We run a flying school that also hires out FPV quads, and I'm tired of buying ones we can't repair. I need our own 3.5-inch freestyle quadcopter, about 300 a year. It should be mid-priced, but the spares have to be cheap, because learners crash these things every day. Ideally a 2 m fall onto one arm breaks nothing. When an arm does go, staff must be able to repair the quad at the field with the flight electronics left in place.

It has to fly 3.5-inch propellers and leave room for the 3.6-inch ones that some pilots bring. Keep the motors within 185 mm of each other on the diagonal. I want 6 N of thrust from each rotor, and less than 300 g before propellers, battery, straps and action camera. It carries a strapped-on six-cell pack of up to 180 g and an action camera of up to 80 g, and both must stay put at 5 g. The pilot's own camera must be adjustable from 10 to 30 degrees up and hold where it's set.

Please build it round what we stock: 19 mm FPV cameras with an M2 hole in each side, flight controllers and speed controllers on the 20 x 20 mm M2 pattern, video transmitters on either 20 x 20 or 25.5 x 25.5 mm M2, and XT60 battery plugs. The action cameras have two 3 mm fingers and an M5 cross bolt. We only fly in dry weather, but the quads sit in a van that reaches 60 °C in summer.

# The design

**What a hire quad has to bear**

Leaving out propellers and straps, the craft is about 250 g plus a 180 g pack and an 80 g camera: 510 g, or 5.0 N. Four rotors at 6 N give 24 N, nearly five times that weight. So I size for 5 g: 0.18 × 9.81 × 5 = 9 N from the battery and 4 N from the action camera. Each arm carries 6 N at its tip. The fall is far harsher: 0.51 × 9.81 × 2 = 10 J into one arm.

**Getting 3.6-inch propellers past the nose**

A 3.6-inch propeller is 91.4 mm across. The nose must hold a 19 mm camera between two posts, which makes it about 39 mm wide. A true X that passes this nose by 3 mm needs about 189 mm on the diagonal, over the limit. I squash the X instead: motors 136 mm apart across and 98 mm fore and aft, which is 167.6 mm on the diagonal. The large propellers then pass the nose by 3 mm and each other by 98 − 91.4 = 6.6 mm.

**A deck in two levels**

The 4 mm arms lie between two 2 mm plates. The lower one runs forward to the nose and the upper one back to the tail. The stack needs 20 mm under the top plate, but the camera in its shell is 21.8 mm high. With one flat deck every post would have to grow. Here the nose sits 6 mm lower, so two 26 mm posts give the camera its room while six 20 mm posts carry the rest. The chassis is 30 mm over its plates.

**Arms that come out alone**

A one-piece cross is lighter and has fewer screws, but one broken arm scraps it and the electronics must come off. Separate arms win. Each has one M3 bolt, which runs up into a post, and an open slot that slides past a second screw 9.5 mm further in. The root ends against a lock plate in the middle, whose flanks and 3 mm tongues stop it swivelling. The stack screws are nutted to the lock plate and the upper deck, so they stay put when an arm leaves.

At full thrust the two root screws share a couple of 6 × 60.8 / 9.5 = 38 N, which is little for M3.

**The laminate, and what a fall does to it**

The plates are phenolic laminate. It is cheap, routs cleanly, insulates under bare solder joints and does not shade the aerials. The arms are carbon laminate. An arm's waist is 8.8 × 4 mm, a section modulus of 23.5 mm³. Thrust bends it to 6 × 38 / 23.5 = 10 MPa. The bolt hole is worse: it leaves 10.8 mm of width, or 28.8 mm³, and 6 × 60.8 / 28.8 = 13 MPa.

At 46 N on the tip the same sum gives 97 MPa, about where phenolic laminate breaks. With a modulus near 7 GPa a phenolic arm would then have stored only 0.2 J of the fall's 10 J. Carbon laminate is far stronger and stiffer, at a higher price for every spare. At some 600 MPa and 60 GPa the same arm stores about 0.9 J. That is enough only if the craft tips off the arm and keeps most of the 10 J as motion. A thicker arm alone won't close such a gap: the skids must also become thick, flexible ones that soak up the blow. The 2 mm plates need strengthening too, as the 284 N that breaks the arm loads its root screws with 284 × 60.8 / 9.5 = 1.8 kN. Then 2 m drops must settle the section and the plates that clamp it. A phenolic arm would also ring at an estimated 90 to 100 Hz; the carbon one rings up to three times as high, and the flight controller's filters are tuned for that on the first flight.

**Thrust, torque and current**

Moving 6 N through an 89 mm disc takes 119 W ideally, or about 200 W at 60% efficiency. At 42,000 rpm that is 0.045 N m. An 1804 outrunner of 2,450 rpm/V gives 0.04 N m rated at 10 A and 0.07 N m peak at 18 A, so full thrust is for bursts. The propeller sits directly on the bell. The shaft runs in two 3 × 7 × 3 mm bearings, and the lower one takes the thrust through a clip.

Each speed controller channel is good for 35 A. Four motors at peak would draw 72 A through a 60 A plug, which is acceptable only for seconds. I therefore set the speed controller to limit each motor to 14 A: 4 × 14 = 56 A, and 0.056 N m still covers the 0.045 N m of full thrust. Whether the stocked ones can limit each channel is still to be checked. Three 390 µF, 35 V capacitors stand right in front of the stack on 12 mm leads, to take the spikes of a 25.2 V pack.

**Stack, straps and battery**

The two boards float between rubber dampers under printed nuts. The stack screws end 2.6 mm below the top plate, and straps pass through that gap. The battery lies on a 2 mm rubber pad, which stands above the 1.65 mm screw heads. Between posts 44 mm apart, 9 N bends the top plate to about 8 MPa. An 80 g camera 35.5 mm ahead of the middle is balanced by a 180 g pack 16 mm behind it, which is over the pad.

**The nose**

A printed bumper wraps the lower plate's nose and both long posts, and carries the camera shell between two ears. Fixed shells for each angle would be simpler but need a stock of parts. I use a friction pivot from 5 to 35 degrees. A rubber washer squeezed from 1.5 to 1.2 mm presses each side with an estimated 17 N. At a friction of 0.5 the washers alone hold 2 × 17 × 0.5 × 2.25 = 38 N mm. Camera and shell, taken as 15 g at 10 mm and 5 g, ask for 7 N mm.

The action camera's printed mount stands on the top plate, held by four screws into the posts. Aluminium spacers carry the screws of this mount, the bumper and the skids, so that these tighten on metal and not on plastic that creeps.

**Aerials and wiring**

The video aerial stands in a mast at the tail, leaning back 16 degrees, behind the pack. Glue would scrap the mast with it, so three printed ribs grip it, and a 1.3 mm key pushes it out through a hole in the tip. The receiver's dipole is tied across the back of the mast, above the propellers. Under an arm the carbon would shade it; here the nearest arm is more than 40 mm away. But the pack shades it toward the nose, and the video aerial stands only 5 mm in front of it, so the radio's range must be tested with the video transmitter at full power. Motor leads run along the arms under tied covers. The battery leads are tied at the head of the front right post and stay above the propellers from there. The camera's cable runs back over the flight controller to the transmitter.

**Making 300 sets a year**

At this volume moulds would not pay. Plates and arms are routed, the carbon under extraction because its dust is harmful. The arms' edges are then sanded round, so that they don't cut ties and motor leads. The plates with countersinks are cut underside up, so that holes, sinks and outline come from one side. Posts are turned 7075, the long ones from hexagon bar so that the bumper keys them. Spacers are turned 6061. Bumper, shell, mounts, skids and covers are printed in PETG. PLA would soften in the van, and a flexible filament would survive knocks better but hold the camera and mast less firmly. PETG can crack in a crash.

**Assembly and repair**

Press the nuts into the rear plate and fix the lock plate with the stack screws. With the deck upside down, slide in the arms and close them with the front plate, then add posts, motors and skids. Next come the capacitors, stack, transmitter and mast, then the nose, the covers and the top plate.

To change an arm, cut its cover's ties, take off skid and motor with the leads still soldered, remove one bolt, slacken one screw and pull.

**Verdicts**

- 3.6-inch propellers: met, 3 mm at the tightest place.
- Motor diagonal: met, 167.6 mm against 185.
- Mass: met by estimate, 250 g against 300; to be weighed.
- 6 N a rotor: within the torque at 14 A; to be tested on a thrust stand.
- 2 m fall onto an arm: missed. The carbon arm stores about 0.9 J of the 10 J before it breaks; it needs flexible skids, a thicker section and stronger plates, and drops must settle its section and the plates.
- Arm swap with the electronics in place: met.
- Battery and action camera at 5 g: the top plate holds, 8 MPa against about 97; strap grip and the printed mount to be tested.
- Camera tilt: met, 5 to 35 degrees between stops; holding to be tested after wear.
- Stocked parts: they fit, with 19.4 mm inside the camera shell, 3.2 mm gaps for the 3 mm fingers, a 5.3 mm hole for the M5 bolt, and holes for the 20 mm stack and both transmitter patterns; the speed controllers' current limit is to be checked. On the 25.5 mm pattern the two front transmitter screws can only be driven with the rear arms out.
- 60 °C van: below PETG's softening point of about 80 °C; creep at the camera pivot, in the printed stack nuts, in the ribs that grip the video aerial and under the cable ties to be tested.
- Price and spares: not costed; the set and each spare, the carbon arm first, must be priced before release.

Other weak spots: to change the video aerial, staff must take off the top plate and lift out the mast. The camera's plug at the transmitter is reached only with the top plate off. The motor windings are open to grit. The carbon arms conduct, so a motor lead that chafes through on one can short; the motor's sleeve, which ends 20 mm from its axis, must be lengthened to reach the frame. There is no fuse or main switch; pulling the plug isolates the craft, and the first power-up after a repair must go through a current limiter.

The model that follows has carbon arms, but not yet the flexible skids, nor a section and plates that are proved for the 2 m fall. I won't release it before the drops have settled those and the speed controllers' limit is checked.

design.py (build123d, millimetres) builds the pieces and their assembly, and ends with product, the parts list, where each made piece names the folder of its shop programs. Its other words: bodies: what moves as one, the first standing still; joins: how the copies of a body hold; joints: a tree, each at 0 in the pose drawn; holds_by: the pair that keeps a setting, or hand, or load; stops: copies that meet at the end of a range; cables: drawn only; order: each copy with the way it comes from, and how far; show: about six seconds of the product at work; in_place: wound, tied or threaded where it sits; yearly: how many are made in a year; spec: the ratings, loads, sizes and flows of such a product; drives: what moves each axis; tools: tool points with their payload; balances: it walks, flies, swims or balances. Part 1 of 2:

FILE: design.py
"""3.5-inch freestyle quadcopter on a split-deck frame. The nose points to -y."""
import math

from build123d import *


# ---- Layout
MOTOR_X, MOTOR_Y = 68, 49  # set wide enough for 3.6-inch propellers to pass the bumper by 3 mm
POST_X, POST_Y = 13.5, 22  # the four posts that stand on the arm roots
NOSE_X, NOSE_Y = 16, -56  # drawn in from the front propellers
TAIL_X, TAIL_Y = 10, 61.5
PLATE_T, ARM_T = 2, 4
SHORT_POST, LONG_POST = 20, 26
SOLE_T = 3
FRONT_Z = SOLE_T
ARM_Z = FRONT_Z + PLATE_T
REAR_Z = ARM_Z + ARM_T
DECK_Z = REAR_Z + PLATE_T
TOP_Z = DECK_Z + SHORT_POST
ROOF_Z = TOP_Z + PLATE_T
ARM_ANGLE = math.degrees(math.atan2(MOTOR_Y - POST_Y, MOTOR_X - POST_X))
ARM_SPAN = math.hypot(MOTOR_X - POST_X, MOTOR_Y - POST_Y)
CORNERS = [(1, -1), (-1, -1), (-1, 1), (1, 1)]  # front left, front right, rear right, rear left
SIDES = (1, -1)

# ---- Screws and their holes
M2, M3 = 2, 3
M2_PITCH, M3_PITCH = 0.4, 0.5
M2_CLEAR, M3_CLEAR = 2.2, 3.2
M2_FLAT_HEAD, M3_FLAT_HEAD = 3.8, 5.6
M2_BUTTON, M3_BUTTON = (3.5, 1.3, 1.3), (5.7, 1.65, 2)  # head diameter, head height, key
PRINT_GAP, PRINT_FIT = 0.2, 0.3  # beside a printed face; on the diameter of a printed hole
M2_NUT_AF, M2_NUT_H = 4, 1.6  # ISO 4032
PRESS_NUT_D, PRESS_NUT_H, PRESS_NUT_HOLE, PRESS_NUT_DEPTH = 5.6, 1.5, 4.2, 1.5  # M3 broaching nut for laminates
PRESS_NUT_KNURL, PRESS_NUT_TEETH = 4.3, 18  # the teeth reach 4.7 and cut their own grooves
ROOT_SCREW, ARM_BOLT, SPACER_SCREW, POST_SCREW = 10, 14, 13, 6
STACK_SCREW, MOTOR_SCREW, SKID_SCREW, CAMERA_SCREW, BOARD_SCREW = 23, 6, 10, 10, 5
HOLDER_SCREW_D, HOLDER_SCREW, HOLDER_SCREW_HEAD, HOLDER_PILOT = 2.2, 9.5, (4.2, 1.8), 1.7  # pan-head screw for plastics

# ---- Arm, about the motor axis with x outward; outlines are corners (x, y, radius)
ARM_WAIST, ARM_SHOULDER, ARM_ROOT = 4.4, 7, 5  # half widths
ARM_WAIST_FROM, ARM_WAIST_TO = -38, -20
ARM_FORK = [(11.3, 7.5, 2), (9, 10.3, 2), (0.5, 8.6, 2), (-2, 7.6, 2), (-4.5, 9, 2.5)]
ARM_NOTCH = (7.3, 0, 5)
ROOT_SLOT = 9.5  # from the arm bolt to the screw that the slotted root slides past
KEY_W, KEY_PLAY, KEY_TIP = 3, 0.1, 19  # tongue of the lock plate between two roots
LOCK_HALF, LOCK_WINDOW = 13.5, 11
LOCK_Z = REAR_Z - M2_NUT_H - PLATE_T
MOTOR_CIRCLE, SHAFT_RELIEF = 12, 5  # 12 mm M2 motor seat

# ---- Plates: the half at +x, from nose to tail
LOBE_R, POST_LOBE_R = 3.6, 4
TOP_NOTCH, TOP_NECK, TOP_WAIST = (6.5, -49, 3), (16, -33, 25), (12.3, -14, 6)
TOP_TAIL = [(12.3, 12, 6), (17.3, 18.5, 2), (17, 25, 3), (11.3, 40, 12), (15, 53, 3), (14.6, 66.3, 1.5), (5, 64.5, 6)]
BAY_Y, BAY_PITCH, BAYS = 3, 21, 3  # windows along the battery seat
BAY_WINDOW = [(1.8, -7, 1.2), (3.1, -2, 3), (1.8, 7, 1.2)]
SIDE_WINDOW = [(5.8, 0, 1.2), (9.5, -4.8, 1.2), (9.5, 4.8, 1.2)]
BROW_WINDOWS = [[(2, -17, 1.2), (8.5, -17, 1.2), (8.5, -7, 1.2)], [(2, -43, 1.5), (11, -43, 1.5), (8, -26, 1.5), (2, -26, 1.5)]]
FRONT_NOSE = (8, -60.5, 10)
FRONT_FLANK = [(16.3, -43, 25), (20.5, -24, 8), (16, -11, 12), (16, 9, 12), (21.3, 21, 4), (15, 28, 3), (6, 22.5, 6)]
FRONT_WINDOWS = [[(1.5, -54, 1.5), (7, -52, 1.5), (7, -43, 1.5), (1.5, -41, 1.5)]]
REAR_FLANK = [(6, -24, 6), (15, -28.5, 3), (19, -22.5, 3), (15, -14, 8), (15, 14, 8), (19, 22, 3), (15.5, 27, 4), (15.5, 31, 4), (12.8, 41, 14),
              (15.5, 52, 4), (15.5, 57, 3), (13.5, 65.5, 3), (4, 64, 5)]
REAR_WINDOW, BELLY_WINDOW = 12, 11
PAD_T = 2
PAD_FLANK = [(3.5, -9.5, 2), (11, 1, 4), (11, 8, 2), (4.8, 14, 0.8), (10.3, 20.5, 2), (10.3, 28, 3), (4.8, 35, 0.8), (10.8, 42, 2), (10.3, 52, 3), (5, 56, 3)]

# ---- Posts and spacers
POST_D, POST_TAP, POST_CHAMFER = 5, 9, 0.2
LONG_POST_AF, LONG_POST_FACE = 4.5, 4.3  # hexagon bar: the bumper holds it while its screws are turned
FOOT_T = 3
SPACER_D, SPACER_H, SPACER_NECK, SPACER_CHAMFER = 7.4, 1.5, 4.8, 0.3
CAMERA_SPACER_D, CAMERA_SPACER_H, CAMERA_SPACER_NECK = 5.5, 1.5, 3.5
SKID_SPACER_D, SKID_SPACER_H, SKID_SPACER_NECK, SKID_PINCH = 5, 1, 3.5, 0.04  # the neck seats on the arm with the web squeezed 2%
PINCH = 0.1  # by which a flange can squeeze the print before its neck seats
WASHER_T, WASHER_SQUEEZE = 1.5, 0.3  # rubber under the camera spacers' flanges: 17 N each and 0.1 N m of friction with the necks seated

# ---- Bumper: rows are (y, lean, half width, z of the underside, corner radius)
CHEEK_OUT, CHEEK_IN, CHEEK_TOP = NOSE_X + 3.7, NOSE_X - 4, TOP_Z - PRINT_GAP
BUMPER_NOSE = [(-69, 16.5, 14.4, 6.7, 9), (-68.9, 16.5, 15.2, 5.9, 9.8)]
BUMPER_ROWS = [(-68.2, 16.5, 15.8, 5.1, 10), (-63.5, 8, 17.5, 3, 8), (-57, 0, CHEEK_OUT - 0.2, 1.5, 2),
               (-54.5, 0, CHEEK_OUT - 0.1, 1.5, 1.5), (-52, 0, CHEEK_OUT - 2.1, 1.5, 1.5)]
CHEEK_BEVEL = [(-60, CHEEK_TOP), (-66, CHEEK_TOP), (-66, 27.5)]
SOLE_NOSE, SOLE_R, SOLE_BACK = (7, -67, 18), 4.5, -51.5
CHIN_R, CHIN_FLOOR = 6, 6.4
WINDOW_ROWS = [(-50, 0, 0, CHIN_FLOOR), (-63.8, 14, 0, CHIN_FLOOR), (-66, 16.5, 0.8, 8.4),
               (-67.8, 16.5, 0.8, 8.6), (-68.9, 16.5, 1.4, 8)]  # (y, lean, flare, z of the floor)
EAR_R, EAR_T = 6, 2.5

# ---- Camera and shell, about the tilt axis with the lens toward -y
PIVOT_Y, PIVOT_Z, CAMERA_TILT, TILT_RANGE = -50, 19, 5, 30
CAMERA_W, CAMERA_BACK, CAMERA_FRONT, CAMERA_R, CAMERA_TAP = 19, 6, 3.5, 2.5, 4  # 19 mm micro camera
LENS_D, LENS_NECK, LENS_FRONT, GLASS_D, GLASS_RISE = 13, 6.5, 14, 10, 1
SHELL_WALL, SHELL_R, SHELL_SHOULDER, RIM_D = 1.2, 3.7, 4.4, 17.4
HOOD_AT, HOOD_W, HOOD_R = 10, 18.8, 6.8
SHELL_HALF = CAMERA_W / 2 + PRINT_GAP + SHELL_WALL
REST_AT, REST_D, REST_TIP, REST_H = 12.8, 5, 1.6, 5.5
SHELL_PAD = (6.8, 6)
EAR_FACE = SHELL_HALF + EAR_T
FLANGE_SEAT = EAR_FACE + WASHER_T - WASHER_SQUEEZE

# ---- Action camera mount: rows are (z, y of the front, half width of the front, corner radius)
BROW_ROWS = [(ROOF_Z, -49.1, 7.2, 4), (36, -50.2, 7.7, 4.5), (42, -53.2, 10.3, 7), (48, -57.4, 12.2, 10.5), (53, -60.6, 10.8, 10.5)]
BROW_SPLAY, BROW_BACK, BROW_WALL = 0.5, -27, 3
BROW_SIDE = [(-63, ROOF_Z, 0), (-34.5, ROOF_Z, 0), (-34.5, 38, 0), (-39.8, 39.5, 0), (-42.6, 45, 6), (-44, 52.2, 2.5), (-63, 45.4, 0)]
FINGER_Y, FINGER_Z, FINGER_R = -35.5, 42.5, 7.7  # action camera fingers: 3 mm, M5 bolt
PRONG_T, PRONG_GAP, PRONG_OUT, BOLT_HOLE, BOLT_ROOM = 3, 3.2, 9, 5.3, 5.8
NUT_BOSS_R, NUT_BOSS_OUT, NUT_AF, NUT_DEPTH = 6.2, 12, 8.2, 4.8  # pocket for an ISO 4032 M5 nut, 8 across flats and 4.7 high
NUT_GRIP, RIB_R, RIB_LEAD = 7.7, 0.6, 0.8  # across the pocket's crush ribs; a rib's radius and its lead-in
PRONG_SIDE = [(-56, 35, 0), (-28.5, 35, 0), (-28.5, 45.5, 6), (-35, 50.9, 4), (-42, 50.9, 3), (-45, 48.6, 3), (-56, 43, 0)]
FOOT_BACK, FOOT_CHAMFER = -18, 0.6

# ---- Skid, in the arm's coordinates
SKID_DROP, SKID_FLOOR, SKID_BEVEL, SKID_EDGE = ARM_Z, 2, 2.6, 0.7
SKID_NOTCH = (10.6, 0, 5)
SKID_TOE = [(16.4, 8.3, 5), (14.5, 14.1, 3.2), (0.8, 10.2, 2.8)]
SKID_HEEL = [(-3.8, 1.1, 0.5), (-7.2, 1.1, 0.5), (-7.2, 6, 0.8), (-12, 5, 2)]
SKID_ARCH = [(4, -SKID_DROP, 0), (4, 0, 0), (-1.4, 0, 0), (-1.4, -SKID_FLOOR, 0), (0.4, -2.6, 4), (2.8, -SKID_DROP, 0)]  # (x, z, radius)
SKID_WEB, SKID_PASS = 7.5, 4.2  # half width of the web; way for a motor screw's head

# ---- Wire cover and ties, in the arm's coordinates
COVER_FROM, COVER_TO, COVER_H, COVER_TOP, COVER_WALL = -51, -21.5, 4.2, 4.6, 1.2
TIE_W, TIE_T, TIE_HEAD = 2.5, 1, (5, 4.7, 3.6)  # 2.5 x 100 cable tie
FRONT_TIES, REAR_TIES, TIE_HEAD_Z = (-42, -28.5), (-45, -33, -27.5), -3.8
LEAD_D, LEAD_PITCH, LEAD_Z = 1.3, 1.4, 1.3

# ---- The receiver's T dipole, behind the mast; heights are along the mast
DIPOLE_AT, DIPOLE_SPAN, DIPOLE_WIRE, DIPOLE_HUB, DIPOLE_D, DIPOLE_STEM, DIPOLE_TIP = 8, 60, 1.5, 11, 3, 13, (2.4, 5)
AERIAL_TIE_AT = 2.7  # at the mast's neck, where it can't slip

# ---- Motor, 1804 outrunner, from its seat on the arm
BELL_D, RING_BORE, RING_Z, CAP_Z, RIM_Z, HUB_Z, PIN_Z = 22, 20.6, 5, 10.2, 11.2, 13.3, 17
HUB_R, LEDGE_R, LEDGE_T, CAP_UNDER, SPOKE_PAIRS = 4.3, 9.2, 0.5, 11, 4
NARROW_WINDOW = [(12, 2.2, 0), (8.4, 2.3, 1), (4.3, 0.8, 0.7)]
WIDE_WINDOW = [(12, 3.5, 0), (9.5, 4, 0), (7.8, 4, 1), (2.7, 1.3, 1.8)]
PIN_D, PROP_CIRCLE = 1.5, 5  # T-mount propeller seat
PIN_RECESS = (2.4, 0.3)
STATOR_D, STATOR_Z, STATOR_H, YOKE_D, SLOTS, TOOTH_W, SHOE_T, SLOT_GAP = 18, 5.6, 4, 10.4, 12, 1.2, 0.7, 1
COIL_FROM, COIL_TURNS, COIL_PITCH, COIL_T = 5.4, 5, 0.55, 0.7
MAGNETS, MAGNET_T, MAGNET_GAP = 14, 1.1, 0.8
BASE_T, BASE_LOBE, TUBE_D = 2.6, 2, 8.4
SHAFT_D, BEARING_D, BEARING_H, RACE_D, BEARING_ZS = 3, 7, 3, 4.3, (1.5, 7)  # 683 bearings
CLIP_D, CLIP_T, CLIP_GROOVE, SHAFT_END = 4.6, 0.5, 2.3, 0.4
SLEEVE_FROM, SLEEVE_TO, SLEEVE_W, SLEEVE_H, SLEEVE_WALL = -20, -6.1, 5.2, 2.6, 0.4
PHASE_ENDS = [(SLEEVE_TO, 0.5), (-5.1, 0.5), (-5.1, 3.6), (-6.8, 4.5), (-7.6, 4.5), (SLEEVE_TO, 3.2)]
BELL_PHASES = (13, 58, 30, 67)

# ---- Flight stack, 20 x 20 mm M2
STACK_PITCH, BOARD_T, BOARD_HOLE = 20, 1.6, 3.1
DAMPER_D, DAMPER_H, DAMPER_SET, DAMPERS_BETWEEN, STACK_SLEEVE_D = 5.5, 2, 1.7, 3, 3  # a damper's free and squeezed heights
STACK_NUT_D, STACK_NUT_H, STACK_NUT_PILOT = 6, 4, 1.7
STACK_Z = DECK_Z + M2_NUT_H
ESC_Z = STACK_Z + DAMPER_SET
ESC_TOP = ESC_Z + BOARD_T
FC_Z = ESC_TOP + DAMPERS_BETWEEN * DAMPER_SET
FC_TOP = FC_Z + BOARD_T
STACK_NUT_Z = FC_TOP + DAMPER_SET  # nuts and screws end 2.6 under the top plate, and nothing under the pad stands higher: the battery straps pass there
ESC_W, ESC_L, FC_W, FC_L = 31, 37, 30.5, 27
FET, FET_H, FET_PITCH, CHIP, CHIP_PITCH, CHOKE, CHOKE_PITCH = 3.3, 1, 4, (4, 4, 1), (6.3, 17), (4.5, 4.5, 2), 8
FC_CHIPS = [(0, 0, 8, 8, 1.2), (8.5, -3, 3, 3, 0.9), (8.5, 2.5, 5, 5, 0.9), (0, -7, 3.2, 2.5, 0.8), (0, -11, 6, 4, 1), (13.3, -0.5, 2, 8, 1.2)]
PHASE_X, PHASE_YS, PHASE_PAD = 14.3, (6, 11, 16), (2.4, 3.6, 1.4)
POWER_PAD, PLUS_PAD, MINUS_PAD = (4.5, 4, 1.4), (3.5, -16.3), (-3.5, -16.3)  # forward, next to the capacitors
SOCKET, USB = (10, 4.2, 2.9), (7.4, 9, 3.2)  # JST-SH and USB-C
FC_SOCKET_Y = FC_L / 2 - SOCKET[1] / 2 - 1  # one on each face of the board
SIGNAL_PAD, SIGNAL_X, SIGNAL_YS = (1.6, 1.4, 0.2), 14.3, (-10.5, -8.5, -6.5, 4.5, 6.5, 8.5, 10.5)

# ---- Rear bay
VTX_Y, VTX_W, VTX_H, VTX_PITCHES = 41, 28, 8.5, (20, 25.5)  # the two standard M2 patterns
VTX_BOARDS, VTX_BOARD_T, VTX_CORE, VTX_TAB, VTX_FINS, VTX_FIN_PITCH, VTX_FIN_TOP = (1.5, 7.5), 1, 23, 2.5, 7, 2, 12.5
VTX_PAD_X, VTX_PAD_YS, VIDEO_SOCKET, AERIAL_SOCKET = 13, (35, 38, 41, 44), (8, 2.4, 2), (2, 1.6)  # solder pads, camera socket, U.FL socket
VTX_DECK = DECK_Z + VTX_BOARDS[0] + VTX_BOARD_T
AERIAL_SOCKET_Y = VTX_Y + VTX_W / 2 + VTX_TAB / 2
VTX_TOP = DECK_Z + VTX_H
VIDEO_SOCKET_AT = (10.5, VTX_Y + 4)  # on the upper board, where a finger reaches it with the top plate off
VIDEO_CABLE, VIDEO_SLEEVE_D, VIDEO_SLEEVE_L, VIDEO_SLEEVE_AT = 1.6, 3.6, 10, (6.8, 17, 25.6)  # a pale sleeve on the camera's cable, beside the left post
RECEIVER, RECEIVER_Z, TAPE_T, RECEIVER_PLUG = (11, 10, 3), 23.2, 0.8, (-3, -1.5)  # on the antenna holder's web

# ---- Capacitor bank, upright behind the camera; the board's y runs forward from the middle can
CAN_D, CAN_L, CAN_LEADS, CAN_WIRE, CAN_HOLE = 8, 20, 3.5, 0.6, 0.8
CANS = [(-8.2, 4.8), (0, 0), (8.2, 4.8)]
BANK_X, BANK_Y, BANK_HOLE, WIRE_PADS = -3, -29, 1.15, [(0, -6.3), (6, -6.3)]  # off centre, so that the camera's cable passes on the left
BANK_OUTLINE = [(-12.7, 9.3, 3), (-12.7, 1.5, 2), (-2.5, -8.6, 1.5), (8.5, -8.6, 1.5), (12.7, 1.5, 2), (12.7, 9.3, 3)]
CAN_BORE, CAN_GRIP, CAN_RIBS, CAN_LEDGE, CAN_VENT = 8.6, 7.95, 6, 1, 5.4  # a can may be 8.5 across; crush ribs grip it
CRADLE_WALL, CRADLE_TOP, CRADLE_BACK, CRADLE_LEG, CRADLE_SCREWS = 1.2, 17.4, -32, 4.8, [(BANK_X, -36.6), (3.6, -27)]
BANK_Z = ARM_Z + CAN_LEDGE + CAN_L

# ---- Antenna holder: rows are (distance along the mast, width, thickness from its flat back, chamfer)
HOLDER_Z, COLLAR_D, COLLAR_H, TAIL_TIE_Z, TAIL_TIE_TURN = 18, 7.6, SHORT_POST - PRINT_GAP, 22.3, -35
MAST_X, MAST_Y, MAST_Z, MAST_LEAN, MAST_D, MAST_BORE = 4.2, 69.5, 34, 16, 7.6, 3.6
PADDLE_ROWS = [(-0.8, MAST_D, MAST_D, 2.2), (1.4, 6.5, 6.8, 1.2), (23, 12.6, 7, 1.2), (36.5, 9, 6.4, 1.2)]
WEB_Y = TAIL_Y - 0.7
AERIAL_D, AERIAL_FROM, AERIAL_TO = 3.2, -14, 33
AERIAL_GRIP, AERIAL_RIBS, AERIAL_PUSH = 3.1, (-12, -4), 1.8  # crush ribs grip the aerial; a 1.3 mm key pushes it out through the tip

# ---- Battery plug, XT60 with rear cover
PLUG_AT, PLUG_TURN = (-51.5, 14.5, 45.5), (-49, -19, -4)
PLUG_T, PLUG_W, PLUG_L, PLUG_KEY, PLUG_WALL, PLUG_DEPTH = 8.1, 15.7, 14, 2.4, 0.7, 8
PLUG_PITCH, PLUG_PIN, PLUG_LIP, COVER_L, BATTERY_WIRE = 7.2, 3.5, 0.3, 12.5, 3.6
PLUG_GRIP, COVER_GROOVES = (-0.8, 2.3), (3.5, 5.5, 7.5, 9.5)
LEAD_TIE_AT, LEAD_TIE_WAY = (-18.4, -15.4, 27.6), (-1, 0.4, 0.9)  # the leads are tied at the head of the front right post
LEAD_TIE_Z, LEAD_TIE_TURN = 28.5, 160
BATTERY_RISES = [[((-5, -16.8, 22.9), (-1, 0, 0.3))], []]  # inside the frame, the red lead over the black
BATTERY_BENDS = [[((-31, -10.5, 36), (-1, 0.3, 0.1))], [((-31, -7, 32.8), (-1, 0.6, 0.15))]]  # above the propellers and the USB plug

BASE = (Align.CENTER, Align.CENTER, Align.MIN)
HANG = (Align.CENTER, Align.CENTER, Align.MAX)


def outline(corners):
    """A flat face through corners (x, y, radius)."""
    points, turns = [Vector(x, y) for x, y, _ in corners], []
    for k, (here, (_, _, radius)) in enumerate(zip(points, corners)):
        back, ahead = (points[k - 1] - here).normalized(), (points[(k + 1) % len(points)] - here).normalized()
        half = math.radians(back.get_angle(ahead)) / 2
        run, inset = radius / math.tan(half), radius / math.sin(half) - radius
        turns.append((here + back * run, here + (back + ahead).normalized() * inset, here + ahead * run) if radius else (here,))
    edges = []
    for turn, following in zip(turns, turns[1:] + turns[:1]):
        if len(turn) == 3:
            edges.append(Edge.make_three_point_arc(*turn))
        edges.append(Edge.make_line(turn[-1], following[0]))
    face = Face(Wire(edges))
    return face if face.normal_at().Z > 0 else -face


def both_x(half):
    return half + [(-x, y, r) for x, y, r in reversed(half)]


def both_y(half):
    return half + [(x, -y, r) for x, y, r in reversed(half)]


def lobe(before, centre, radius, after):
    """The corner whose rounding is concentric with a post."""
    normals = []
    for point, way in ((before, 1), (after, -1)):
        dx, dy = point[0] - centre[0], point[1] - centre[1]
        normals.append(math.atan2(dy, dx) + way * math.acos(radius / math.hypot(dx, dy)))
    half = (normals[1] - normals[0]) % math.tau / 2
    reach = radius / math.cos(half)
    return centre[0] + reach * math.cos(normals[0] + half), centre[1] + reach * math.sin(normals[0] + half), radius


def pair(x, y):
    return [(side * x, y) for side in SIDES]


def four(x, y, about_y=0):
    return [(sx * x, about_y + sy * y) for sx, sy in CORNERS]


def arm_place(sx, sy, z=0):
    return Pos(sx * MOTOR_X, sy * MOTOR_Y, z) * Rot(0, 0, sy * (ARM_ANGLE if sx > 0 else 180 - ARM_ANGLE))


def on_arm(sx, sy, along, across=0, z=0):
    """A point of that arm; across counts toward the nose on a front arm, toward the tail on a rear one."""
    return tuple((arm_place(sx, sy, z) * Pos(along, sx * sy * across)).position)


def mitre(across):
    """Where the end of an arm's root meets the lock plate's tongue."""
    slant = math.radians(ARM_ANGLE)
    return (KEY_W / 2 + KEY_PLAY - MOTOR_X + across * math.sin(slant)) / math.cos(slant)


def arm_half_width(along):
    return ARM_WAIST + max(0, ARM_WAIST_FROM - along) * (ARM_SHOULDER - ARM_WAIST) / (ARM_SPAN + ARM_WAIST_FROM)


ARM_POSTS = four(POST_X, POST_Y)
NOSE_POSTS, TAIL_POSTS = pair(NOSE_X, NOSE_Y), pair(TAIL_X, TAIL_Y)
ROOT_SCREWS = [on_arm(sx, sy, -ARM_SPAN - ROOT_SLOT)[:2] for sx, sy in CORNERS]
STACK_SCREWS = four(STACK_PITCH / 2, STACK_PITCH / 2)
VTX_SCREWS = four(VTX_PITCHES[0] / 2, VTX_PITCHES[0] / 2, VTX_Y)
MOTOR_SCREWS = four(MOTOR_CIRCLE / 2 * math.cos(math.pi / 4), MOTOR_CIRCLE / 2 * math.sin(math.pi / 4))
SKID_SCREWS, SEAT_SCREWS = MOTOR_SCREWS[::2], MOTOR_SCREWS[1::2]
MOUNT_SCREWS = NOSE_POSTS + pair(POST_X, -POST_Y)
ROOF_SCREWS = pair(POST_X, POST_Y) + TAIL_POSTS
BAY_YS = [BAY_Y + k * BAY_PITCH for k in range(BAYS)]
TOP_NOSE = [TOP_NOTCH, lobe(TOP_NOTCH, (NOSE_X, NOSE_Y), LOBE_R, TOP_NECK), TOP_NECK]
CAMERA = Pos(0, PIVOT_Y, PIVOT_Z) * Rot(-CAMERA_TILT, 0, 0)
PLUG = Location(PLUG_AT, PLUG_TURN)
MAST_FRAME = Pos(0, MAST_Y, MAST_Z) * Rot(-MAST_LEAN, 0, 0)
MASTS = [MAST_FRAME * Pos(side * MAST_X, 0) for side in SIDES]
DIPOLE = MASTS[0] * Location(Plane((0, (MAST_D + DIPOLE_D) / 2, DIPOLE_AT), x_dir=(0, 0, 1), z_dir=(0, 1, 0)))
BANK = Pos(BANK_X, BANK_Y, BANK_Z + BOARD_T) * Rot(180, 0, 0)
CAN_SEATS = [(BANK_X + x, BANK_Y - y) for x, y in CANS]
TAPE = Pos(0, WEB_Y, RECEIVER_Z) * Rot(90, 0, 0)
LEAD_TIE = Location(Plane(LEAD_TIE_AT, x_dir=Vector(LEAD_TIE_WAY).cross(Vector(0, 0, 1)), z_dir=LEAD_TIE_WAY))


def make_arm():
    with BuildPart() as arm:
        with BuildSketch():
            flank = ARM_FORK + [(ARM_WAIST_TO, ARM_WAIST, 40), (ARM_WAIST_FROM, ARM_WAIST, 50), (-ARM_SPAN, ARM_SHOULDER, 15)]
            slot, slot_end = M3_CLEAR / 2, -ARM_SPAN - ROOT_SLOT
            root = [(mitre(ARM_ROOT), ARM_ROOT, 1), (mitre(slot), slot, 0.5), (slot_end, slot, 0),
                    (slot_end, -slot, 0), (mitre(-slot), -slot, 0.5), (mitre(-ARM_ROOT), -ARM_ROOT, 1.3)]  # slotted and keyed
            add(outline([ARM_NOTCH] + flank + root + both_y(flank)[len(flank):]))
            with Locations((slot_end, 0)):
                Circle(slot, mode=Mode.SUBTRACT)
        extrude(amount=ARM_T)
        with Locations((-ARM_SPAN, 0)):
            Hole(M3_CLEAR / 2)
        with Locations(*MOTOR_SCREWS):
            Hole(M2_CLEAR / 2)
        Hole(SHAFT_RELIEF / 2)
    return arm.part


def make_lock_plate():
    inner, outer = (Vector(on_arm(1, 1, along, -half - KEY_PLAY)) for along, half in ((mitre(-ARM_ROOT), ARM_ROOT), (-ARM_SPAN, ARM_SHOULDER)))
    flank_y = lambda x: inner.Y + (x - inner.X) * (outer.Y - inner.Y) / (outer.X - inner.X)
    quarter = [(LOCK_HALF, flank_y(LOCK_HALF), 1.5), (KEY_W / 2, flank_y(KEY_W / 2), 1.2), (KEY_W / 2, KEY_TIP, 1)]
    with BuildPart() as lock:
        with BuildSketch():
            add(outline(both_x([(x, -y, r) for x, y, r in reversed(quarter)] + quarter)))
            RectangleRounded(LOCK_WINDOW, LOCK_WINDOW, 2, mode=Mode.SUBTRACT)
        extrude(amount=PLATE_T)
        with Locations(Rot(180, 0, 0)), Locations(*STACK_SCREWS):
            CounterSinkHole(M2_CLEAR / 2, M2_FLAT_HEAD / 2, counter_sink_angle=90)
    return lock.part


FRONT_OUTLINE = both_x([FRONT_NOSE, lobe(FRONT_NOSE, (NOSE_X, NOSE_Y), POST_LOBE_R, FRONT_FLANK[0])] + FRONT_FLANK)


def make_front_plate():
    with BuildPart() as plate:
        with BuildSketch():
            add(outline(FRONT_OUTLINE))
            for window in FRONT_WINDOWS:
                for side in SIDES:
                    add(outline([(side * x, y, r) for x, y, r in window]), mode=Mode.SUBTRACT)
            RectangleRounded(BELLY_WINDOW, BELLY_WINDOW, 2, rotation=45, mode=Mode.SUBTRACT)
        extrude(amount=PLATE_T)
        with Locations(*NOSE_POSTS, *STACK_SCREWS):  # the inner four let a key reach the stack screws
            Hole(M3_CLEAR / 2)
        with Locations(*CRADLE_SCREWS):
            Hole((HOLDER_SCREW_D + PRINT_GAP) / 2)
        with Locations(Rot(180, 0, 0)), Locations(*ARM_POSTS, *ROOT_SCREWS):
            CounterSinkHole(M3_CLEAR / 2, M3_FLAT_HEAD / 2, counter_sink_angle=90)
    return plate.part


def make_rear_plate():
    wide = VTX_PITCHES[1] / 2
    with BuildPart() as plate:
        with BuildSketch():
            add(outline(both_x(REAR_FLANK)))
            RectangleRounded(BELLY_WINDOW, BELLY_WINDOW, 2, rotation=45, mode=Mode.SUBTRACT)
            with Locations((0, VTX_Y)):
                RectangleRounded(REAR_WINDOW, REAR_WINDOW, 2, rotation=45, mode=Mode.SUBTRACT)
        extrude(amount=PLATE_T)
        with Locations(*ARM_POSTS, *TAIL_POSTS):
            Hole(M3_CLEAR / 2)
        with Locations(*ROOT_SCREWS):
            Hole(PRESS_NUT_HOLE / 2)
        with Locations(*STACK_SCREWS, *VTX_SCREWS, *pair(wide, VTX_Y + wide)):
            Hole(M2_CLEAR / 2)
        with Locations(*[Pos(x, y) * Rot(180, 0, 0) for x, y in pair(wide, VTX_Y - wide)]):  # over the arm roots, the wide pattern's screws lie flush
            CounterSinkHole(M2_CLEAR / 2, M2_FLAT_HEAD / 2, counter_sink_angle=90)
    return plate.part


def make_top_plate():
    with BuildPart() as plate:
        with BuildSketch():
            add(outline(both_x(TOP_NOSE + [lobe(TOP_NECK, (POST_X, -POST_Y), POST_LOBE_R, TOP_WAIST), TOP_WAIST] + TOP_TAIL)))
            with Locations(*[(0, y) for y in BAY_YS]):
                add(outline(both_x(BAY_WINDOW)), mode=Mode.SUBTRACT)
            for side in SIDES:
                with Locations(*[(0, y + BAY_PITCH / 2) for y in BAY_YS[:-1]]):
                    add(outline([(side * x, y, r) for x, y, r in SIDE_WINDOW]), mode=Mode.SUBTRACT)
                for window in BROW_WINDOWS:
                    add(outline([(side * x, y, r) for x, y, r in window]), mode=Mode.SUBTRACT)
        extrude(amount=PLATE_T)
        with Locations(*MOUNT_SCREWS, *ROOF_SCREWS):
            Hole(M3_CLEAR / 2)
    return plate.part


def make_battery_pad():
    with BuildPart() as pad:
        with BuildSketch():
            add(outline(both_x(PAD_FLANK)))
            with Locations(*[(0, y) for y in BAY_YS]):
                add(outline(both_x(BAY_WINDOW)), mode=Mode.SUBTRACT)
        extrude(amount=PAD_T)
    return pad.part


# ======== Turned parts
def tap_post(length):
    """The core hole and both threads of a post."""
    with BuildPart() as hole:
        Cylinder((M3 - M3_PITCH) / 2, length, align=BASE)
        with Locations((0, 0, 0), (0, 0, length - POST_TAP)):
            Cylinder(M3 / 2, POST_TAP, align=BASE)
    return hole.part


def make_short_post():
    with BuildPart() as post:
        Cylinder(POST_D / 2, SHORT_POST, align=BASE)
        chamfer(post.edges().filter_by(GeomType.CIRCLE), POST_CHAMFER)
        add(tap_post(SHORT_POST), mode=Mode.SUBTRACT)
    return post.part


def hexagon_bar(af, length, face_d):
    """A hexagon whose corners are turned off at 45 degrees, down to face_d at both ends."""
    with BuildPart() as turned:
        Cylinder(0.6 * af, length, align=BASE)
        chamfer(turned.edges().filter_by(GeomType.CIRCLE), 0.6 * af - face_d / 2)
    with BuildPart() as bar:
        with BuildSketch():
            RegularPolygon(af / 2, 6, major_radius=False)
        extrude(amount=length)
        add(turned.part, mode=Mode.INTERSECT)
    return bar.part


def make_long_post():
    with BuildPart() as post:
        add(hexagon_bar(LONG_POST_AF, LONG_POST, LONG_POST_FACE))
        add(tap_post(LONG_POST), mode=Mode.SUBTRACT)
    return post.part


def spacer(flange_d, flange_h, neck_d, neck_l, bore, sink=0):
    """A flanged sleeve that gives its screw a hard stop in a printed part. The flange stands on z = 0."""
    with BuildPart() as part:
        Cylinder(flange_d / 2, flange_h, align=BASE)
        chamfer(part.edges().group_by(Axis.Z)[-1], SPACER_CHAMFER)
        Cylinder(neck_d / 2, neck_l, align=HANG)
        with Locations((0, 0, flange_h)):
            if sink:
                CounterSinkHole(bore / 2, sink / 2, counter_sink_angle=90)
            else:
                Hole(bore / 2)
    return part.part


MOUNT_SPACER = (SPACER_D, SPACER_H, SPACER_NECK, FOOT_T - PINCH, M3_CLEAR, M3_FLAT_HEAD)
BUMPER_SPACER = (SPACER_D, SPACER_H, SPACER_NECK, SOLE_T - SPACER_H - PINCH, M3_CLEAR, M3_FLAT_HEAD)  # sunk flush in the sole
CAMERA_SPACER = (CAMERA_SPACER_D, CAMERA_SPACER_H, CAMERA_SPACER_NECK, FLANGE_SEAT - CAMERA_W / 2, M2_CLEAR)
SKID_SPACER = (SKID_SPACER_D, SKID_SPACER_H, SKID_SPACER_NECK, SKID_FLOOR - SKID_PINCH, M2_CLEAR)


def make_mount_spacer():
    return spacer(*MOUNT_SPACER)


def make_bumper_spacer():
    return spacer(*BUMPER_SPACER)


def make_camera_spacer():
    return spacer(*CAMERA_SPACER)


def make_skid_spacer():
    return spacer(*SKID_SPACER)


# ======== Printed parts
def make_bumper():
    with BuildPart() as sole:
        with BuildSketch():
            back = (NOSE_X + SOLE_R, SOLE_BACK, SOLE_R - 0.2)
            add(outline(both_x([SOLE_NOSE, lobe(SOLE_NOSE, (NOSE_X, NOSE_Y), SOLE_R, back), back])))
        extrude(amount=ARM_Z)
        chamfer(sole.edges().group_by(Axis.Z)[0], 0.4)
    with BuildPart() as bumper:
        for rows in (BUMPER_NOSE + BUMPER_ROWS[:1], BUMPER_ROWS):
            for y, lean, half, low, radius in rows:
                with BuildSketch(Plane(Pos(0, y, low) * Rot(90 - lean, 0, 0))):
                    add(outline(both_x([(half, 0, radius), (half + lean / 12, ROOF_Z - low, 0)])))
            loft()
        add(sole.part)
        for y, lean, flare, floor in WINDOW_ROWS:  # the U round the camera
            with BuildSketch(Plane(Pos(0, y, floor) * Rot(90 - lean, 0, 0))):
                add(outline(both_x([(CHEEK_IN + flare, 0, CHIN_R + flare), (CHEEK_IN + flare, ROOF_Z, 0)])))
        loft(ruled=True, mode=Mode.SUBTRACT)
        split(bisect_by=Plane.XY.offset(CHEEK_TOP), keep=Keep.BOTTOM)
        with BuildSketch(Plane.YZ):  # the cheeks' tops fall away ahead of the top plate
            add(outline([(y, z, 0) for y, z in CHEEK_BEVEL]))
        extrude(amount=CHEEK_OUT, both=True, mode=Mode.SUBTRACT)
        for side in SIDES:  # ears that carry the camera shell
            with BuildSketch(Plane.YZ.offset(side * (SHELL_HALF + EAR_T / 2))), Locations((PIVOT_Y, PIVOT_Z)):
                Circle(EAR_R)
            extrude(amount=EAR_T / 2, both=True)
            with Locations(Plane((side * CHEEK_OUT, PIVOT_Y, PIVOT_Z), z_dir=(side, 0, 0))):
                CounterBoreHole((CAMERA_SPACER_NECK + PRINT_FIT) / 2, (CAMERA_SPACER_D + PRINT_FIT) / 2, CHEEK_OUT - EAR_FACE, CHEEK_OUT)
        with BuildSketch(Plane.XY.offset(FRONT_Z)), Locations((0, FRONT_NOSE[1] - PRINT_GAP)):  # slot for the front plate's nose
            Rectangle(2 * CHEEK_OUT + 2, 12, align=(Align.CENTER, Align.MIN))
        extrude(amount=PLATE_T + PRINT_GAP, mode=Mode.SUBTRACT)
        with BuildSketch(Plane.XY.offset(ARM_Z)), Locations(*NOSE_POSTS):  # the bores key the long posts
            RegularPolygon((LONG_POST_AF + PRINT_FIT) / 2, 6, major_radius=False)
        extrude(amount=LONG_POST, mode=Mode.SUBTRACT)
        with Locations(Rot(180, 0, 0)), Locations(*pair(NOSE_X, -NOSE_Y)):
            CounterBoreHole((SPACER_NECK + PRINT_FIT) / 2, SPACER_D / 2 + PRINT_GAP, SPACER_H, SOLE_T)
    return bumper.part


def make_camera_shell():
    room = CAMERA_W + 2 * PRINT_GAP
    with BuildPart() as shell:
        with BuildSketch(Plane.XZ.offset(-CAMERA_BACK)):
            RectangleRounded(2 * SHELL_HALF, 2 * SHELL_HALF, SHELL_R)
        extrude(amount=CAMERA_BACK + SHELL_SHOULDER)
        with BuildSketch(Plane.XZ.offset(SHELL_SHOULDER)):
            RectangleRounded(2 * SHELL_HALF, 2 * SHELL_HALF, SHELL_R)
        with BuildSketch(Plane.XZ.offset(HOOD_AT)):
            RectangleRounded(HOOD_W, HOOD_W, HOOD_R)
        with BuildSketch(Plane.XZ.offset(LENS_FRONT)):  # the hood runs out in a round rim
            RectangleRounded(RIM_D, RIM_D, RIM_D / 2 - 0.1)
        loft()
        rest = (CAMERA.inverse() * Pos(0, PIVOT_Y - REST_AT, CHIN_FLOOR))
        with Locations(rest):  # a cone that rests on the bumper's floor at the lowest tilt
            Cone(REST_TIP / 2, REST_D / 2, REST_H, align=BASE)
        with BuildSketch(Plane.XZ.offset(-CAMERA_BACK)):
            RectangleRounded(room, room, CAMERA_R)
        extrude(amount=CAMERA_BACK + CAMERA_FRONT, mode=Mode.SUBTRACT)
        with BuildSketch(Plane.XZ.offset(CAMERA_FRONT)):
            RectangleRounded(room, room, CAMERA_R)
        with BuildSketch(Plane.XZ.offset(LENS_NECK + 2.5)):
            RectangleRounded(LENS_D, LENS_D, LENS_D / 2 - 0.1)
        loft(mode=Mode.SUBTRACT)
        with Locations(*[Plane((side * room / 2, 0, 0), z_dir=(-side, 0, 0)) for side in SIDES]):  # pads that take the pivot's squeeze into the camera
            Cone(SHELL_PAD[0] / 2, SHELL_PAD[1] / 2, PRINT_GAP, align=BASE)
        with Locations(Plane.XZ):
            Hole(LENS_D / 2 + PRINT_GAP)
        with Locations(Plane.YZ):
            Hole((CAMERA_SPACER_NECK + PRINT_FIT) / 2)
    return shell.part


def brow(wall):
    """The flared body of the action mount, or with a wall the hollow in it."""
    with BuildPart() as part:
        for z, front, half, radius in BROW_ROWS:
            y, x = front + wall, half - wall * (math.hypot(1, BROW_SPLAY) - BROW_SPLAY)
            with BuildSketch(Plane.XY.offset(z)):
                add(outline(both_x([(x, y, radius - wall / 2), (x + BROW_SPLAY * (BROW_BACK - y), BROW_BACK, 0)])))
        loft()
    return part.part


def crush_rib(length):
    """A round rib along z from 0, with a lead-in at its top."""
    with BuildPart() as rib:
        Cylinder(RIB_R, length - RIB_LEAD, align=BASE)
        with Locations((0, 0, length - RIB_LEAD)):
            Cone(RIB_R, RIB_R / 3, RIB_LEAD, align=BASE)
    return rib.part


def make_action_mount():
    with BuildPart() as guard:
        with BuildSketch(Plane.YZ):
            add(outline(BROW_SIDE))
        extrude(amount=2 * NOSE_X, both=True)
        add(brow(0), mode=Mode.INTERSECT)
        add(brow(BROW_WALL), mode=Mode.SUBTRACT)
    with BuildPart() as prongs:
        with BuildSketch(Plane.YZ):
            add(outline(PRONG_SIDE))
        extrude(amount=PRONG_OUT, both=True)
        add(brow(BROW_WALL / 2), mode=Mode.INTERSECT)
        with Locations(*[(side * (PRONG_T + PRONG_GAP) / 2, FINGER_Y, FINGER_Z) for side in SIDES]):
            Box(PRONG_GAP, 6 * FINGER_R, 3 * FINGER_R, mode=Mode.SUBTRACT)
    with BuildPart() as mount:
        with BuildSketch(Plane.XY.offset(ROOF_Z)):
            add(outline(both_x([TOP_NOTCH, lobe(TOP_NOTCH, (NOSE_X, NOSE_Y), POST_LOBE_R, TOP_NECK), TOP_NECK, (POST_X + POST_LOBE_R + 0.5, FOOT_BACK, POST_LOBE_R)])))
        extrude(amount=FOOT_T)
        chamfer(mount.edges().group_by(Axis.Z)[-1], FOOT_CHAMFER)
        add(guard.part)
        add(prongs.part)
        with BuildSketch(Plane.YZ.offset(-PRONG_OUT)), Locations((FINGER_Y, FINGER_Z)):  # boss for the nut
            Circle(NUT_BOSS_R)
            Rectangle(2 * NUT_BOSS_R, FINGER_Z - ROOF_Z - FOOT_T / 2, align=(Align.CENTER, Align.MAX))
        extrude(amount=PRONG_OUT - NUT_BOSS_OUT)
        with Locations(Plane.YZ), Locations((FINGER_Y, FINGER_Z)):
            Cylinder(BOLT_HOLE / 2, 2 * PRONG_OUT, mode=Mode.SUBTRACT)
            with Locations(*[(0, 0, side * (PRONG_T + PRONG_GAP) / 2) for side in SIDES]):  # room for the camera's fingers
                Cylinder(FINGER_R, PRONG_GAP, mode=Mode.SUBTRACT)
            with Locations((0, 0, PRONG_OUT)):  # scoops for the bolt's head and the nut
                Cylinder(BOLT_ROOM, NOSE_X, align=BASE, mode=Mode.SUBTRACT)
            with Locations((0, 0, -NUT_BOSS_OUT)):
                Cylinder(BOLT_ROOM, NOSE_X, align=HANG, mode=Mode.SUBTRACT)
        pocket = Plane((NUT_DEPTH - NUT_BOSS_OUT, FINGER_Y, FINGER_Z), x_dir=(0, 0, 1), z_dir=(-1, 0, 0))
        with BuildSketch(pocket):
            RegularPolygon(NUT_AF / 2, 6, major_radius=False)
        extrude(amount=NUT_DEPTH, mode=Mode.SUBTRACT)
        with Locations(pocket), PolarLocations(NUT_GRIP / 2 + RIB_R, 6, 30):  # the ribs keep the nut when the bolt is out
            add(crush_rib(NUT_DEPTH))
        with Locations(*[(x, y, ROOF_Z + FOOT_T) for x, y in MOUNT_SCREWS]):
            Hole((SPACER_NECK + PRINT_FIT) / 2, FOOT_T)
    return mount.part


def make_skid():
    with BuildPart() as heel:
        with BuildSketch(Plane.XY.offset(-SKID_DROP)):
            add(outline(both_y(SKID_HEEL)))
        extrude(amount=SKID_DROP)
        chamfer(heel.edges().group_by(Axis.Z)[0], 0.4)
    with BuildPart() as skid:
        with BuildSketch(Plane.XY.offset(-SKID_DROP)):
            add(outline([SKID_NOTCH] + both_y(SKID_TOE)))
        extrude(amount=SKID_DROP + ARM_T)
        chamfer(skid.edges().group_by(Axis.Z)[0], SKID_BEVEL)
        chamfer(skid.edges().group_by(Axis.Z)[-1], SKID_EDGE)
        with BuildSketch():  # seat for the arm's forked tip
            add(outline([ARM_NOTCH] + both_y(ARM_FORK[:2] + [(ARM_FORK[3][0], ARM_FORK[2][1] - 0.5, 0)])))
            offset(amount=PRINT_GAP)
        extrude(amount=ARM_T, mode=Mode.SUBTRACT)
        add(heel.part)
        with BuildSketch():  # web from toe to heel
            RectangleRounded(2 * SKID_WEB, 2 * SKID_WEB, 3.2)
        extrude(amount=-SKID_FLOOR)
        with BuildSketch(Plane.XZ):  # the toe runs up into the web in an arch
            add(outline(SKID_ARCH))
        extrude(amount=SKID_WEB, both=True)
        with Locations(*[Pos(x, y, -SKID_DROP) * Rot(180, 0, 0) for x, y in SKID_SCREWS]):  # two of the motor's screws hold the skid, through spacers
            CounterBoreHole((SKID_SPACER_NECK + PRINT_FIT) / 2, (SKID_SPACER_D + PRINT_FIT) / 2, SKID_DROP - SKID_FLOOR)
        with Locations(*SEAT_SCREWS):  # the other two pass it and clamp the motor on the bare arm
            Hole(SKID_PASS / 2)
    return skid.part


COVER_EAVE = COVER_H - ARM_WAIST + COVER_TOP / 2
COVER_SECTION = [(ARM_WAIST, 0, 0), (ARM_WAIST, COVER_EAVE, 0.8), (COVER_TOP / 2, COVER_H, 0.8)]


def make_wire_cover():
    inside, high = ARM_WAIST - COVER_WALL, COVER_H - COVER_WALL
    with BuildPart() as cover:
        with BuildSketch(Plane.YZ.offset(COVER_FROM)):
            add(outline(both_x(COVER_SECTION)))
            add(outline(both_x([(inside, 0, 0), (inside, high - 1.4, 0), (inside - 1.4, high, 0)])), mode=Mode.SUBTRACT)
        extrude(amount=COVER_TO - COVER_FROM)
    return cover.part


def make_antenna_holder():
    """The mast stands along z, with its flat back toward +y: printed on that back, its layers run along it."""
    low = (HOLDER_Z - MAST_Z) / math.cos(math.radians(MAST_LEAN)) - MAST_D / 2
    frame = MAST_FRAME.inverse()
    with BuildPart() as holder:
        with Locations((-MAST_X, 0)):  # two sockets; the left one carries the enclosed aerial
            Cylinder(MAST_D / 2, -low, align=HANG)
        chamfer(holder.edges().group_by(Axis.Z)[-1], 0.6)
        with BuildSketch(Plane.XY.offset(PADDLE_ROWS[0][0])), Locations((MAST_X, 0)):
            Circle(MAST_D / 2)
        extrude(amount=low)
        with BuildSketch(Plane.XY.offset(PADDLE_ROWS[0][0])) as spine:
            Rectangle(2 * MAST_X + MAST_D, MAST_D / 2, align=(Align.CENTER, Align.MIN))
            chamfer(spine.vertices().group_by(Axis.Y)[-1], PADDLE_ROWS[0][3])
        extrude(amount=low)
        for along, wide, thick, edge in PADDLE_ROWS:  # the paddle flares into its socket
            with BuildSketch(Plane.XY.offset(along)) as section:
                with Locations((MAST_X, (MAST_D - thick) / 2)):
                    Rectangle(wide, thick)
                chamfer(section.vertices(), edge)
        loft(ruled=True)
        chamfer(holder.faces().sort_by(Axis.Z)[-1].edges(), 0.7)
        split(bisect_by=Plane(frame).offset(HOLDER_Z))
        with Locations(frame), Locations(*[(x, y, DECK_Z) for x, y in TAIL_POSTS]):  # the collars fill the height between the plates
            Cylinder(COLLAR_D / 2, COLLAR_H, align=BASE)
        with BuildSketch(Plane(frame).offset(HOLDER_Z)):  # web from the collars to the sockets; the receiver sits on its face
            add(outline(both_x([(TAIL_X, WEB_Y, 0), (TAIL_X, TAIL_Y + 3, 0), (MAST_X + 2, MAST_Y - 1.5, 0)])))
        extrude(amount=DECK_Z + COLLAR_H - HOLDER_Z)
        with Locations(frame * Pos(TAIL_X, TAIL_Y, TAIL_TIE_Z)):  # way for the tie round the left collar
            add(ring(COLLAR_D, COLLAR_D + 2 * (TIE_T + PRINT_GAP), TIE_W + 2 * PRINT_GAP, -TIE_W / 2 - PRINT_GAP), mode=Mode.SUBTRACT)
        with Locations(frame), Locations(*[(x, y, DECK_Z) for x, y in TAIL_POSTS]):
            Cylinder((POST_D + PRINT_FIT) / 2, SHORT_POST, align=BASE, mode=Mode.SUBTRACT)
        with Locations(*[(x, y, AERIAL_TO) for x, y in pair(MAST_X, 0)]):
            Cylinder(MAST_BORE / 2, AERIAL_TO - low, align=HANG, mode=Mode.SUBTRACT)
        with Locations((MAST_X, 0, AERIAL_TO)):  # way for the key that pushes the aerial out
            Cylinder(AERIAL_PUSH / 2, MAST_D, align=BASE, mode=Mode.SUBTRACT)
        with Locations(Pos(MAST_X, 0, AERIAL_RIBS[1]) * Rot(180, 0, 0)), PolarLocations(AERIAL_GRIP / 2 + RIB_R, 3):
            add(crush_rib(AERIAL_RIBS[1] - AERIAL_RIBS[0]))
    return holder.part

def make_capacitor_holder():
    wall, deck, seat = CAN_BORE / 2 + CRADLE_WALL, DECK_Z + 2 * PRINT_GAP, (CAN_BORE - CAN_VENT) / 2
    with BuildPart() as cradle:
        with BuildSketch(Plane.XY.offset(ARM_Z)):
            Polygon(*CAN_SEATS[::-1], align=None)
            offset(amount=wall)
        extrude(amount=CRADLE_TOP - ARM_Z)
        with Locations((0, CRADLE_BACK, deck)):  # clear of the arm roots and the rear plate
            Box(3 * POST_X, POST_Y, deck, align=(Align.CENTER, Align.MIN, Align.MAX), mode=Mode.SUBTRACT)
        with Locations((*CRADLE_SCREWS[1], ARM_Z)):
            Cylinder(CRADLE_LEG / 2, CRADLE_TOP - ARM_Z, align=BASE)
        with Locations(*[(x, y, ARM_Z) for x, y in CAN_SEATS]):  # each can's rim stands in a cone that leaves its vent free
            Cone(CAN_VENT / 2, CAN_BORE / 2, seat, align=BASE, mode=Mode.SUBTRACT)
            with Locations((0, 0, seat)):
                Cylinder(CAN_BORE / 2, CAN_L, align=BASE, mode=Mode.SUBTRACT)
        with Locations(*[(x, y, deck) for x, y in CAN_SEATS]), PolarLocations(CAN_GRIP / 2 + RIB_R, CAN_RIBS):
            add(crush_rib(CRADLE_TOP - deck))
        with Locations(*[(x, y, ARM_Z) for x, y in CRADLE_SCREWS]):
            Cylinder(HOLDER_PILOT / 2, HOLDER_SCREW - 0.5, align=BASE, mode=Mode.SUBTRACT)
    return cradle.part


def make_stack_nut():
    with BuildPart() as nut:
        with BuildSketch() as grip:
            RegularPolygon(STACK_NUT_D / 2, 6)
            fillet(grip.vertices(), 1)
        extrude(amount=STACK_NUT_H)
        chamfer(nut.edges().group_by(Axis.Z)[-1], 0.6)
        Hole(STACK_NUT_PILOT / 2)  # the screw cuts its own thread
    return nut.part


CAN_PADS = [(x, y + side * CAN_LEADS / 2) for x, y in CANS for side in SIDES]


def make_capacitor_board():
    with BuildPart() as board:
        with BuildSketch():
            add(outline(BANK_OUTLINE))
        extrude(amount=BOARD_T)
        with Locations(*CAN_PADS):
            Hole(CAN_HOLE / 2)
        with Locations(*WIRE_PADS):
            Hole(BANK_HOLE / 2)
    return board.part


def make_capacitor():
    with BuildPart() as can:
        Cylinder(CAN_D / 2, CAN_L, align=BASE)
        fillet(can.edges().filter_by(GeomType.CIRCLE), 0.5)
        with Locations(*[(0, side * CAN_LEADS / 2) for side in SIDES]):
            Cylinder(CAN_WIRE / 2, BOARD_T + 0.8, align=HANG)
    return can.part


# ======== Bought: the motor
def make_motor_base():
    with BuildPart() as base:
        with BuildSketch():
            Circle(TUBE_D / 2 + 0.6)
            for turn in (45, -45):
                SlotCenterToCenter(MOTOR_CIRCLE, 2 * BASE_LOBE, rotation=turn)
        extrude(amount=BASE_T)
        Cylinder(TUBE_D / 2 + 0.4, STATOR_Z, align=BASE)
        Cylinder(TUBE_D / 2, BEARING_ZS[1] + BEARING_H, align=BASE)
        Hole(BEARING_D / 2 - 0.5)
        Cylinder(BEARING_D / 2, BEARING_ZS[0] + BEARING_H, align=BASE, mode=Mode.SUBTRACT)
        with Locations((0, 0, BEARING_ZS[1])):
            Cylinder(BEARING_D / 2, BEARING_H, align=BASE, mode=Mode.SUBTRACT)
        with Locations(*MOTOR_SCREWS):
            Hole(M2 / 2)
    return base.part


def make_motor_stator():
    with BuildPart() as stator:
        with BuildSketch(Plane.XY.offset(STATOR_Z)):
            Circle(STATOR_D / 2)
            Circle(STATOR_D / 2 - SHOE_T, mode=Mode.SUBTRACT)
            with PolarLocations(STATOR_D / 2, SLOTS, 180 / SLOTS):
                Rectangle(3 * SHOE_T, SLOT_GAP, mode=Mode.SUBTRACT)
            with PolarLocations(0, SLOTS):
                Rectangle(STATOR_D / 2 - SHOE_T / 2, TOOTH_W, align=(Align.MIN, Align.CENTER))
            Circle(YOKE_D / 2)
            Circle(TUBE_D / 2, mode=Mode.SUBTRACT)
        extrude(amount=STATOR_H)
    return stator.part


def make_motor_winding():
    with BuildPart() as coil:
        for turn in range(COIL_TURNS):
            with BuildSketch(Plane.YZ.offset(COIL_FROM + turn * COIL_PITCH)):
                SlotOverall(STATOR_H + 2 * COIL_T + 0.4, TOOTH_W + 2 * COIL_T, rotation=90)
            extrude(amount=0.7 * COIL_PITCH)
        with BuildSketch(Plane.YZ.offset(COIL_FROM)):
            SlotOverall(STATOR_H + 2 * COIL_T, TOOTH_W + 2 * COIL_T - 0.4, rotation=90)
        extrude(amount=(COIL_TURNS - 0.3) * COIL_PITCH)
        Box(STATOR_D, TOOTH_W, STATOR_H, mode=Mode.SUBTRACT)
    with BuildPart() as winding:
        with Locations((0, 0, STATOR_Z + STATOR_H / 2)), PolarLocations(0, SLOTS):
            add(coil.part)
        with BuildSketch(Plane.XY.offset(STATOR_Z - COIL_T - 0.6)):  # links between the coils
            Circle(COIL_FROM + 2.45)
            Circle(COIL_FROM + 1.3, mode=Mode.SUBTRACT)
        extrude(amount=1)
        with BuildSketch(Plane.XZ):  # the three phase ends, down to the leads
            add(outline([(x, z, 0) for x, z in PHASE_ENDS]))
        extrude(amount=LEAD_PITCH + 0.3, both=True)
    return winding.part


def make_motor_sleeve():
    with BuildPart() as sleeve:
        with BuildSketch(Plane.YZ.offset(SLEEVE_FROM)), Locations((0, SLEEVE_H / 2)):
            SlotOverall(SLEEVE_W, SLEEVE_H)
            SlotOverall(SLEEVE_W - 2 * SLEEVE_WALL, SLEEVE_H - 2 * SLEEVE_WALL, mode=Mode.SUBTRACT)
        extrude(amount=SLEEVE_TO - SLEEVE_FROM)
    return sleeve.part


def ring(bore, outside, high, z=0):
    with BuildPart() as part:
        with BuildSketch(Plane.XY.offset(z)):
            Circle(outside / 2)
            Circle(bore / 2, mode=Mode.SUBTRACT)
        extrude(amount=high)
    return part.part


def make_motor_outer_race():
    return ring(RACE_D + 0.1, BEARING_D, BEARING_H)


def make_motor_inner_race():
    return ring(SHAFT_D, RACE_D, BEARING_H)


def make_motor_clip():
    return ring(CLIP_GROOVE, CLIP_D - 0.4, CLIP_T, BEARING_ZS[0] - CLIP_T)


def make_motor_flux_ring():
    with BuildPart() as flux:
        add(ring(RING_BORE, BELL_D, CAP_Z - RING_Z, RING_Z))
        chamfer(flux.edges().group_by(Axis.Z)[0].sort_by(SortBy.RADIUS)[-1], 0.3)
        add(ring(2 * LEDGE_R, RING_BORE, LEDGE_T, CAP_Z - LEDGE_T))  # ledge over the magnets
    return flux.part


def make_motor_magnets():
    with BuildPart() as magnets:
        with BuildSketch(Plane.XY.offset(STATOR_Z)):
            Circle(RING_BORE / 2 - 0.1)
            with PolarLocations(RING_BORE / 2, MAGNETS):
                Rectangle(3 * MAGNET_T, MAGNET_GAP, mode=Mode.SUBTRACT)
            Circle(RING_BORE / 2 - MAGNET_T, mode=Mode.SUBTRACT)
        extrude(amount=CAP_Z - LEDGE_T - STATOR_Z)
        add(ring(RING_BORE - 0.2, RING_BORE, CAP_Z - LEDGE_T - STATOR_Z, STATOR_Z))  # their bed of glue
    return magnets.part


def make_motor_cap():
    rim, seat = BELL_D / 2, BEARING_ZS[1] + BEARING_H
    with BuildPart() as cap:
        with BuildSketch(Plane.XZ):
            Polygon((SHAFT_D / 2, seat), (RACE_D / 2 - 0.3, seat), (RACE_D / 2 - 0.3, CAP_UNDER), (LEDGE_R - 1, CAP_UNDER), (LEDGE_R, CAP_Z), (rim, CAP_Z),
                    (rim, RIM_Z - 0.4), (rim - 0.4, RIM_Z), (HUB_R, HUB_Z), (PIN_D / 2, HUB_Z), (PIN_D / 2, CAP_UNDER), (SHAFT_D / 2, CAP_UNDER), align=None)
        revolve(axis=Axis.Z)
        with BuildSketch(Plane.XY.offset(CAP_Z)):  # a narrow window in each pair of spokes, a wide one between pairs
            with PolarLocations(0, SPOKE_PAIRS):
                add(outline(both_y(NARROW_WINDOW)))
            with PolarLocations(0, SPOKE_PAIRS, 180 / SPOKE_PAIRS):
                add(outline(both_y(WIDE_WINDOW)))
            Circle(RING_BORE / 2 + 0.1, mode=Mode.INTERSECT)
        extrude(amount=HUB_Z, mode=Mode.SUBTRACT)
        with PolarLocations(PROP_CIRCLE / 2, SPOKE_PAIRS), Locations((0, 0, HUB_Z)):
            Hole(M2 / 2, HUB_Z - CAP_UNDER)
        with Locations((0, 0, HUB_Z)):
            Hole(PIN_RECESS[0] / 2, PIN_RECESS[1])
    return cap.part


def make_motor_shaft():
    with BuildPart() as shaft:
        with Locations((0, 0, SHAFT_END)):
            Cylinder(SHAFT_D / 2, CAP_UNDER - SHAFT_END, align=BASE)
            Cylinder(PIN_D / 2, PIN_Z - SHAFT_END, align=BASE)
        chamfer(shaft.edges().group_by(Axis.Z)[-1], 0.15)
        add(ring(CLIP_GROOVE, CLIP_D, CLIP_T, BEARING_ZS[0] - CLIP_T), mode=Mode.SUBTRACT)
    return shaft.part


# ======== Bought: electronics
def make_speed_controller():
    with BuildPart() as esc:
        with BuildSketch():
            RectangleRounded(ESC_W, ESC_L, 2)
        extrude(amount=BOARD_T)
        with Locations((0, 0, BOARD_T)):
            with GridLocations(FET_PITCH, FET_PITCH, 6, 2):  # twelve transistors above, twelve below
                Box(FET, FET, FET_H, align=BASE)
            with GridLocations(*CHIP_PITCH, 2, 2):  # one processor a motor
                Box(*CHIP, align=BASE)
        with GridLocations(FET_PITCH, FET_PITCH, 6, 2):
            Box(FET, FET, FET_H, align=HANG)
        with Locations(*STACK_SCREWS):
            Hole(BOARD_HOLE / 2)
    return esc.part


def solder_pad(size):
    with BuildPart() as pad:
        Box(*size, align=BASE)
        fillet(pad.edges().group_by(Axis.Z)[-1] + pad.edges().filter_by(Axis.Z), 0.65 * size[2])
    return pad.part


def make_phase_pad():
    return solder_pad(PHASE_PAD)


def make_power_pad():
    return solder_pad(POWER_PAD)


def make_signal_pad():
    with BuildPart() as pad:
        Box(*SIGNAL_PAD, align=BASE)
    return pad.part


def make_socket():
    """A keyed JST-SH socket with its plug in it; the wires leave toward -y."""
    with BuildPart() as socket:
        Box(*SOCKET, align=BASE)
        with Locations((0, -SOCKET[1] / 2, 0.5)):
            Box(SOCKET[0] - 1, 2, SOCKET[2] - 1, align=BASE)
    return socket.part


def make_flight_controller():
    with BuildPart() as fc:
        with BuildSketch():
            RectangleRounded(FC_W, FC_L, 3)
        extrude(amount=BOARD_T)
        for x, y, wide, long, high in FC_CHIPS:  # processor, gyro, on-screen display, crystal, memory, filter
            with Locations((x, y, BOARD_T)):
                Box(wide, long, high, align=BASE)
        with GridLocations(CHOKE_PITCH, CHOKE_PITCH, 2, 1):  # coils of the 5 V and 12 V converters
            Box(*CHOKE, align=HANG)
        with Locations(*STACK_SCREWS):
            Hole(BOARD_HOLE / 2)
    return fc.part
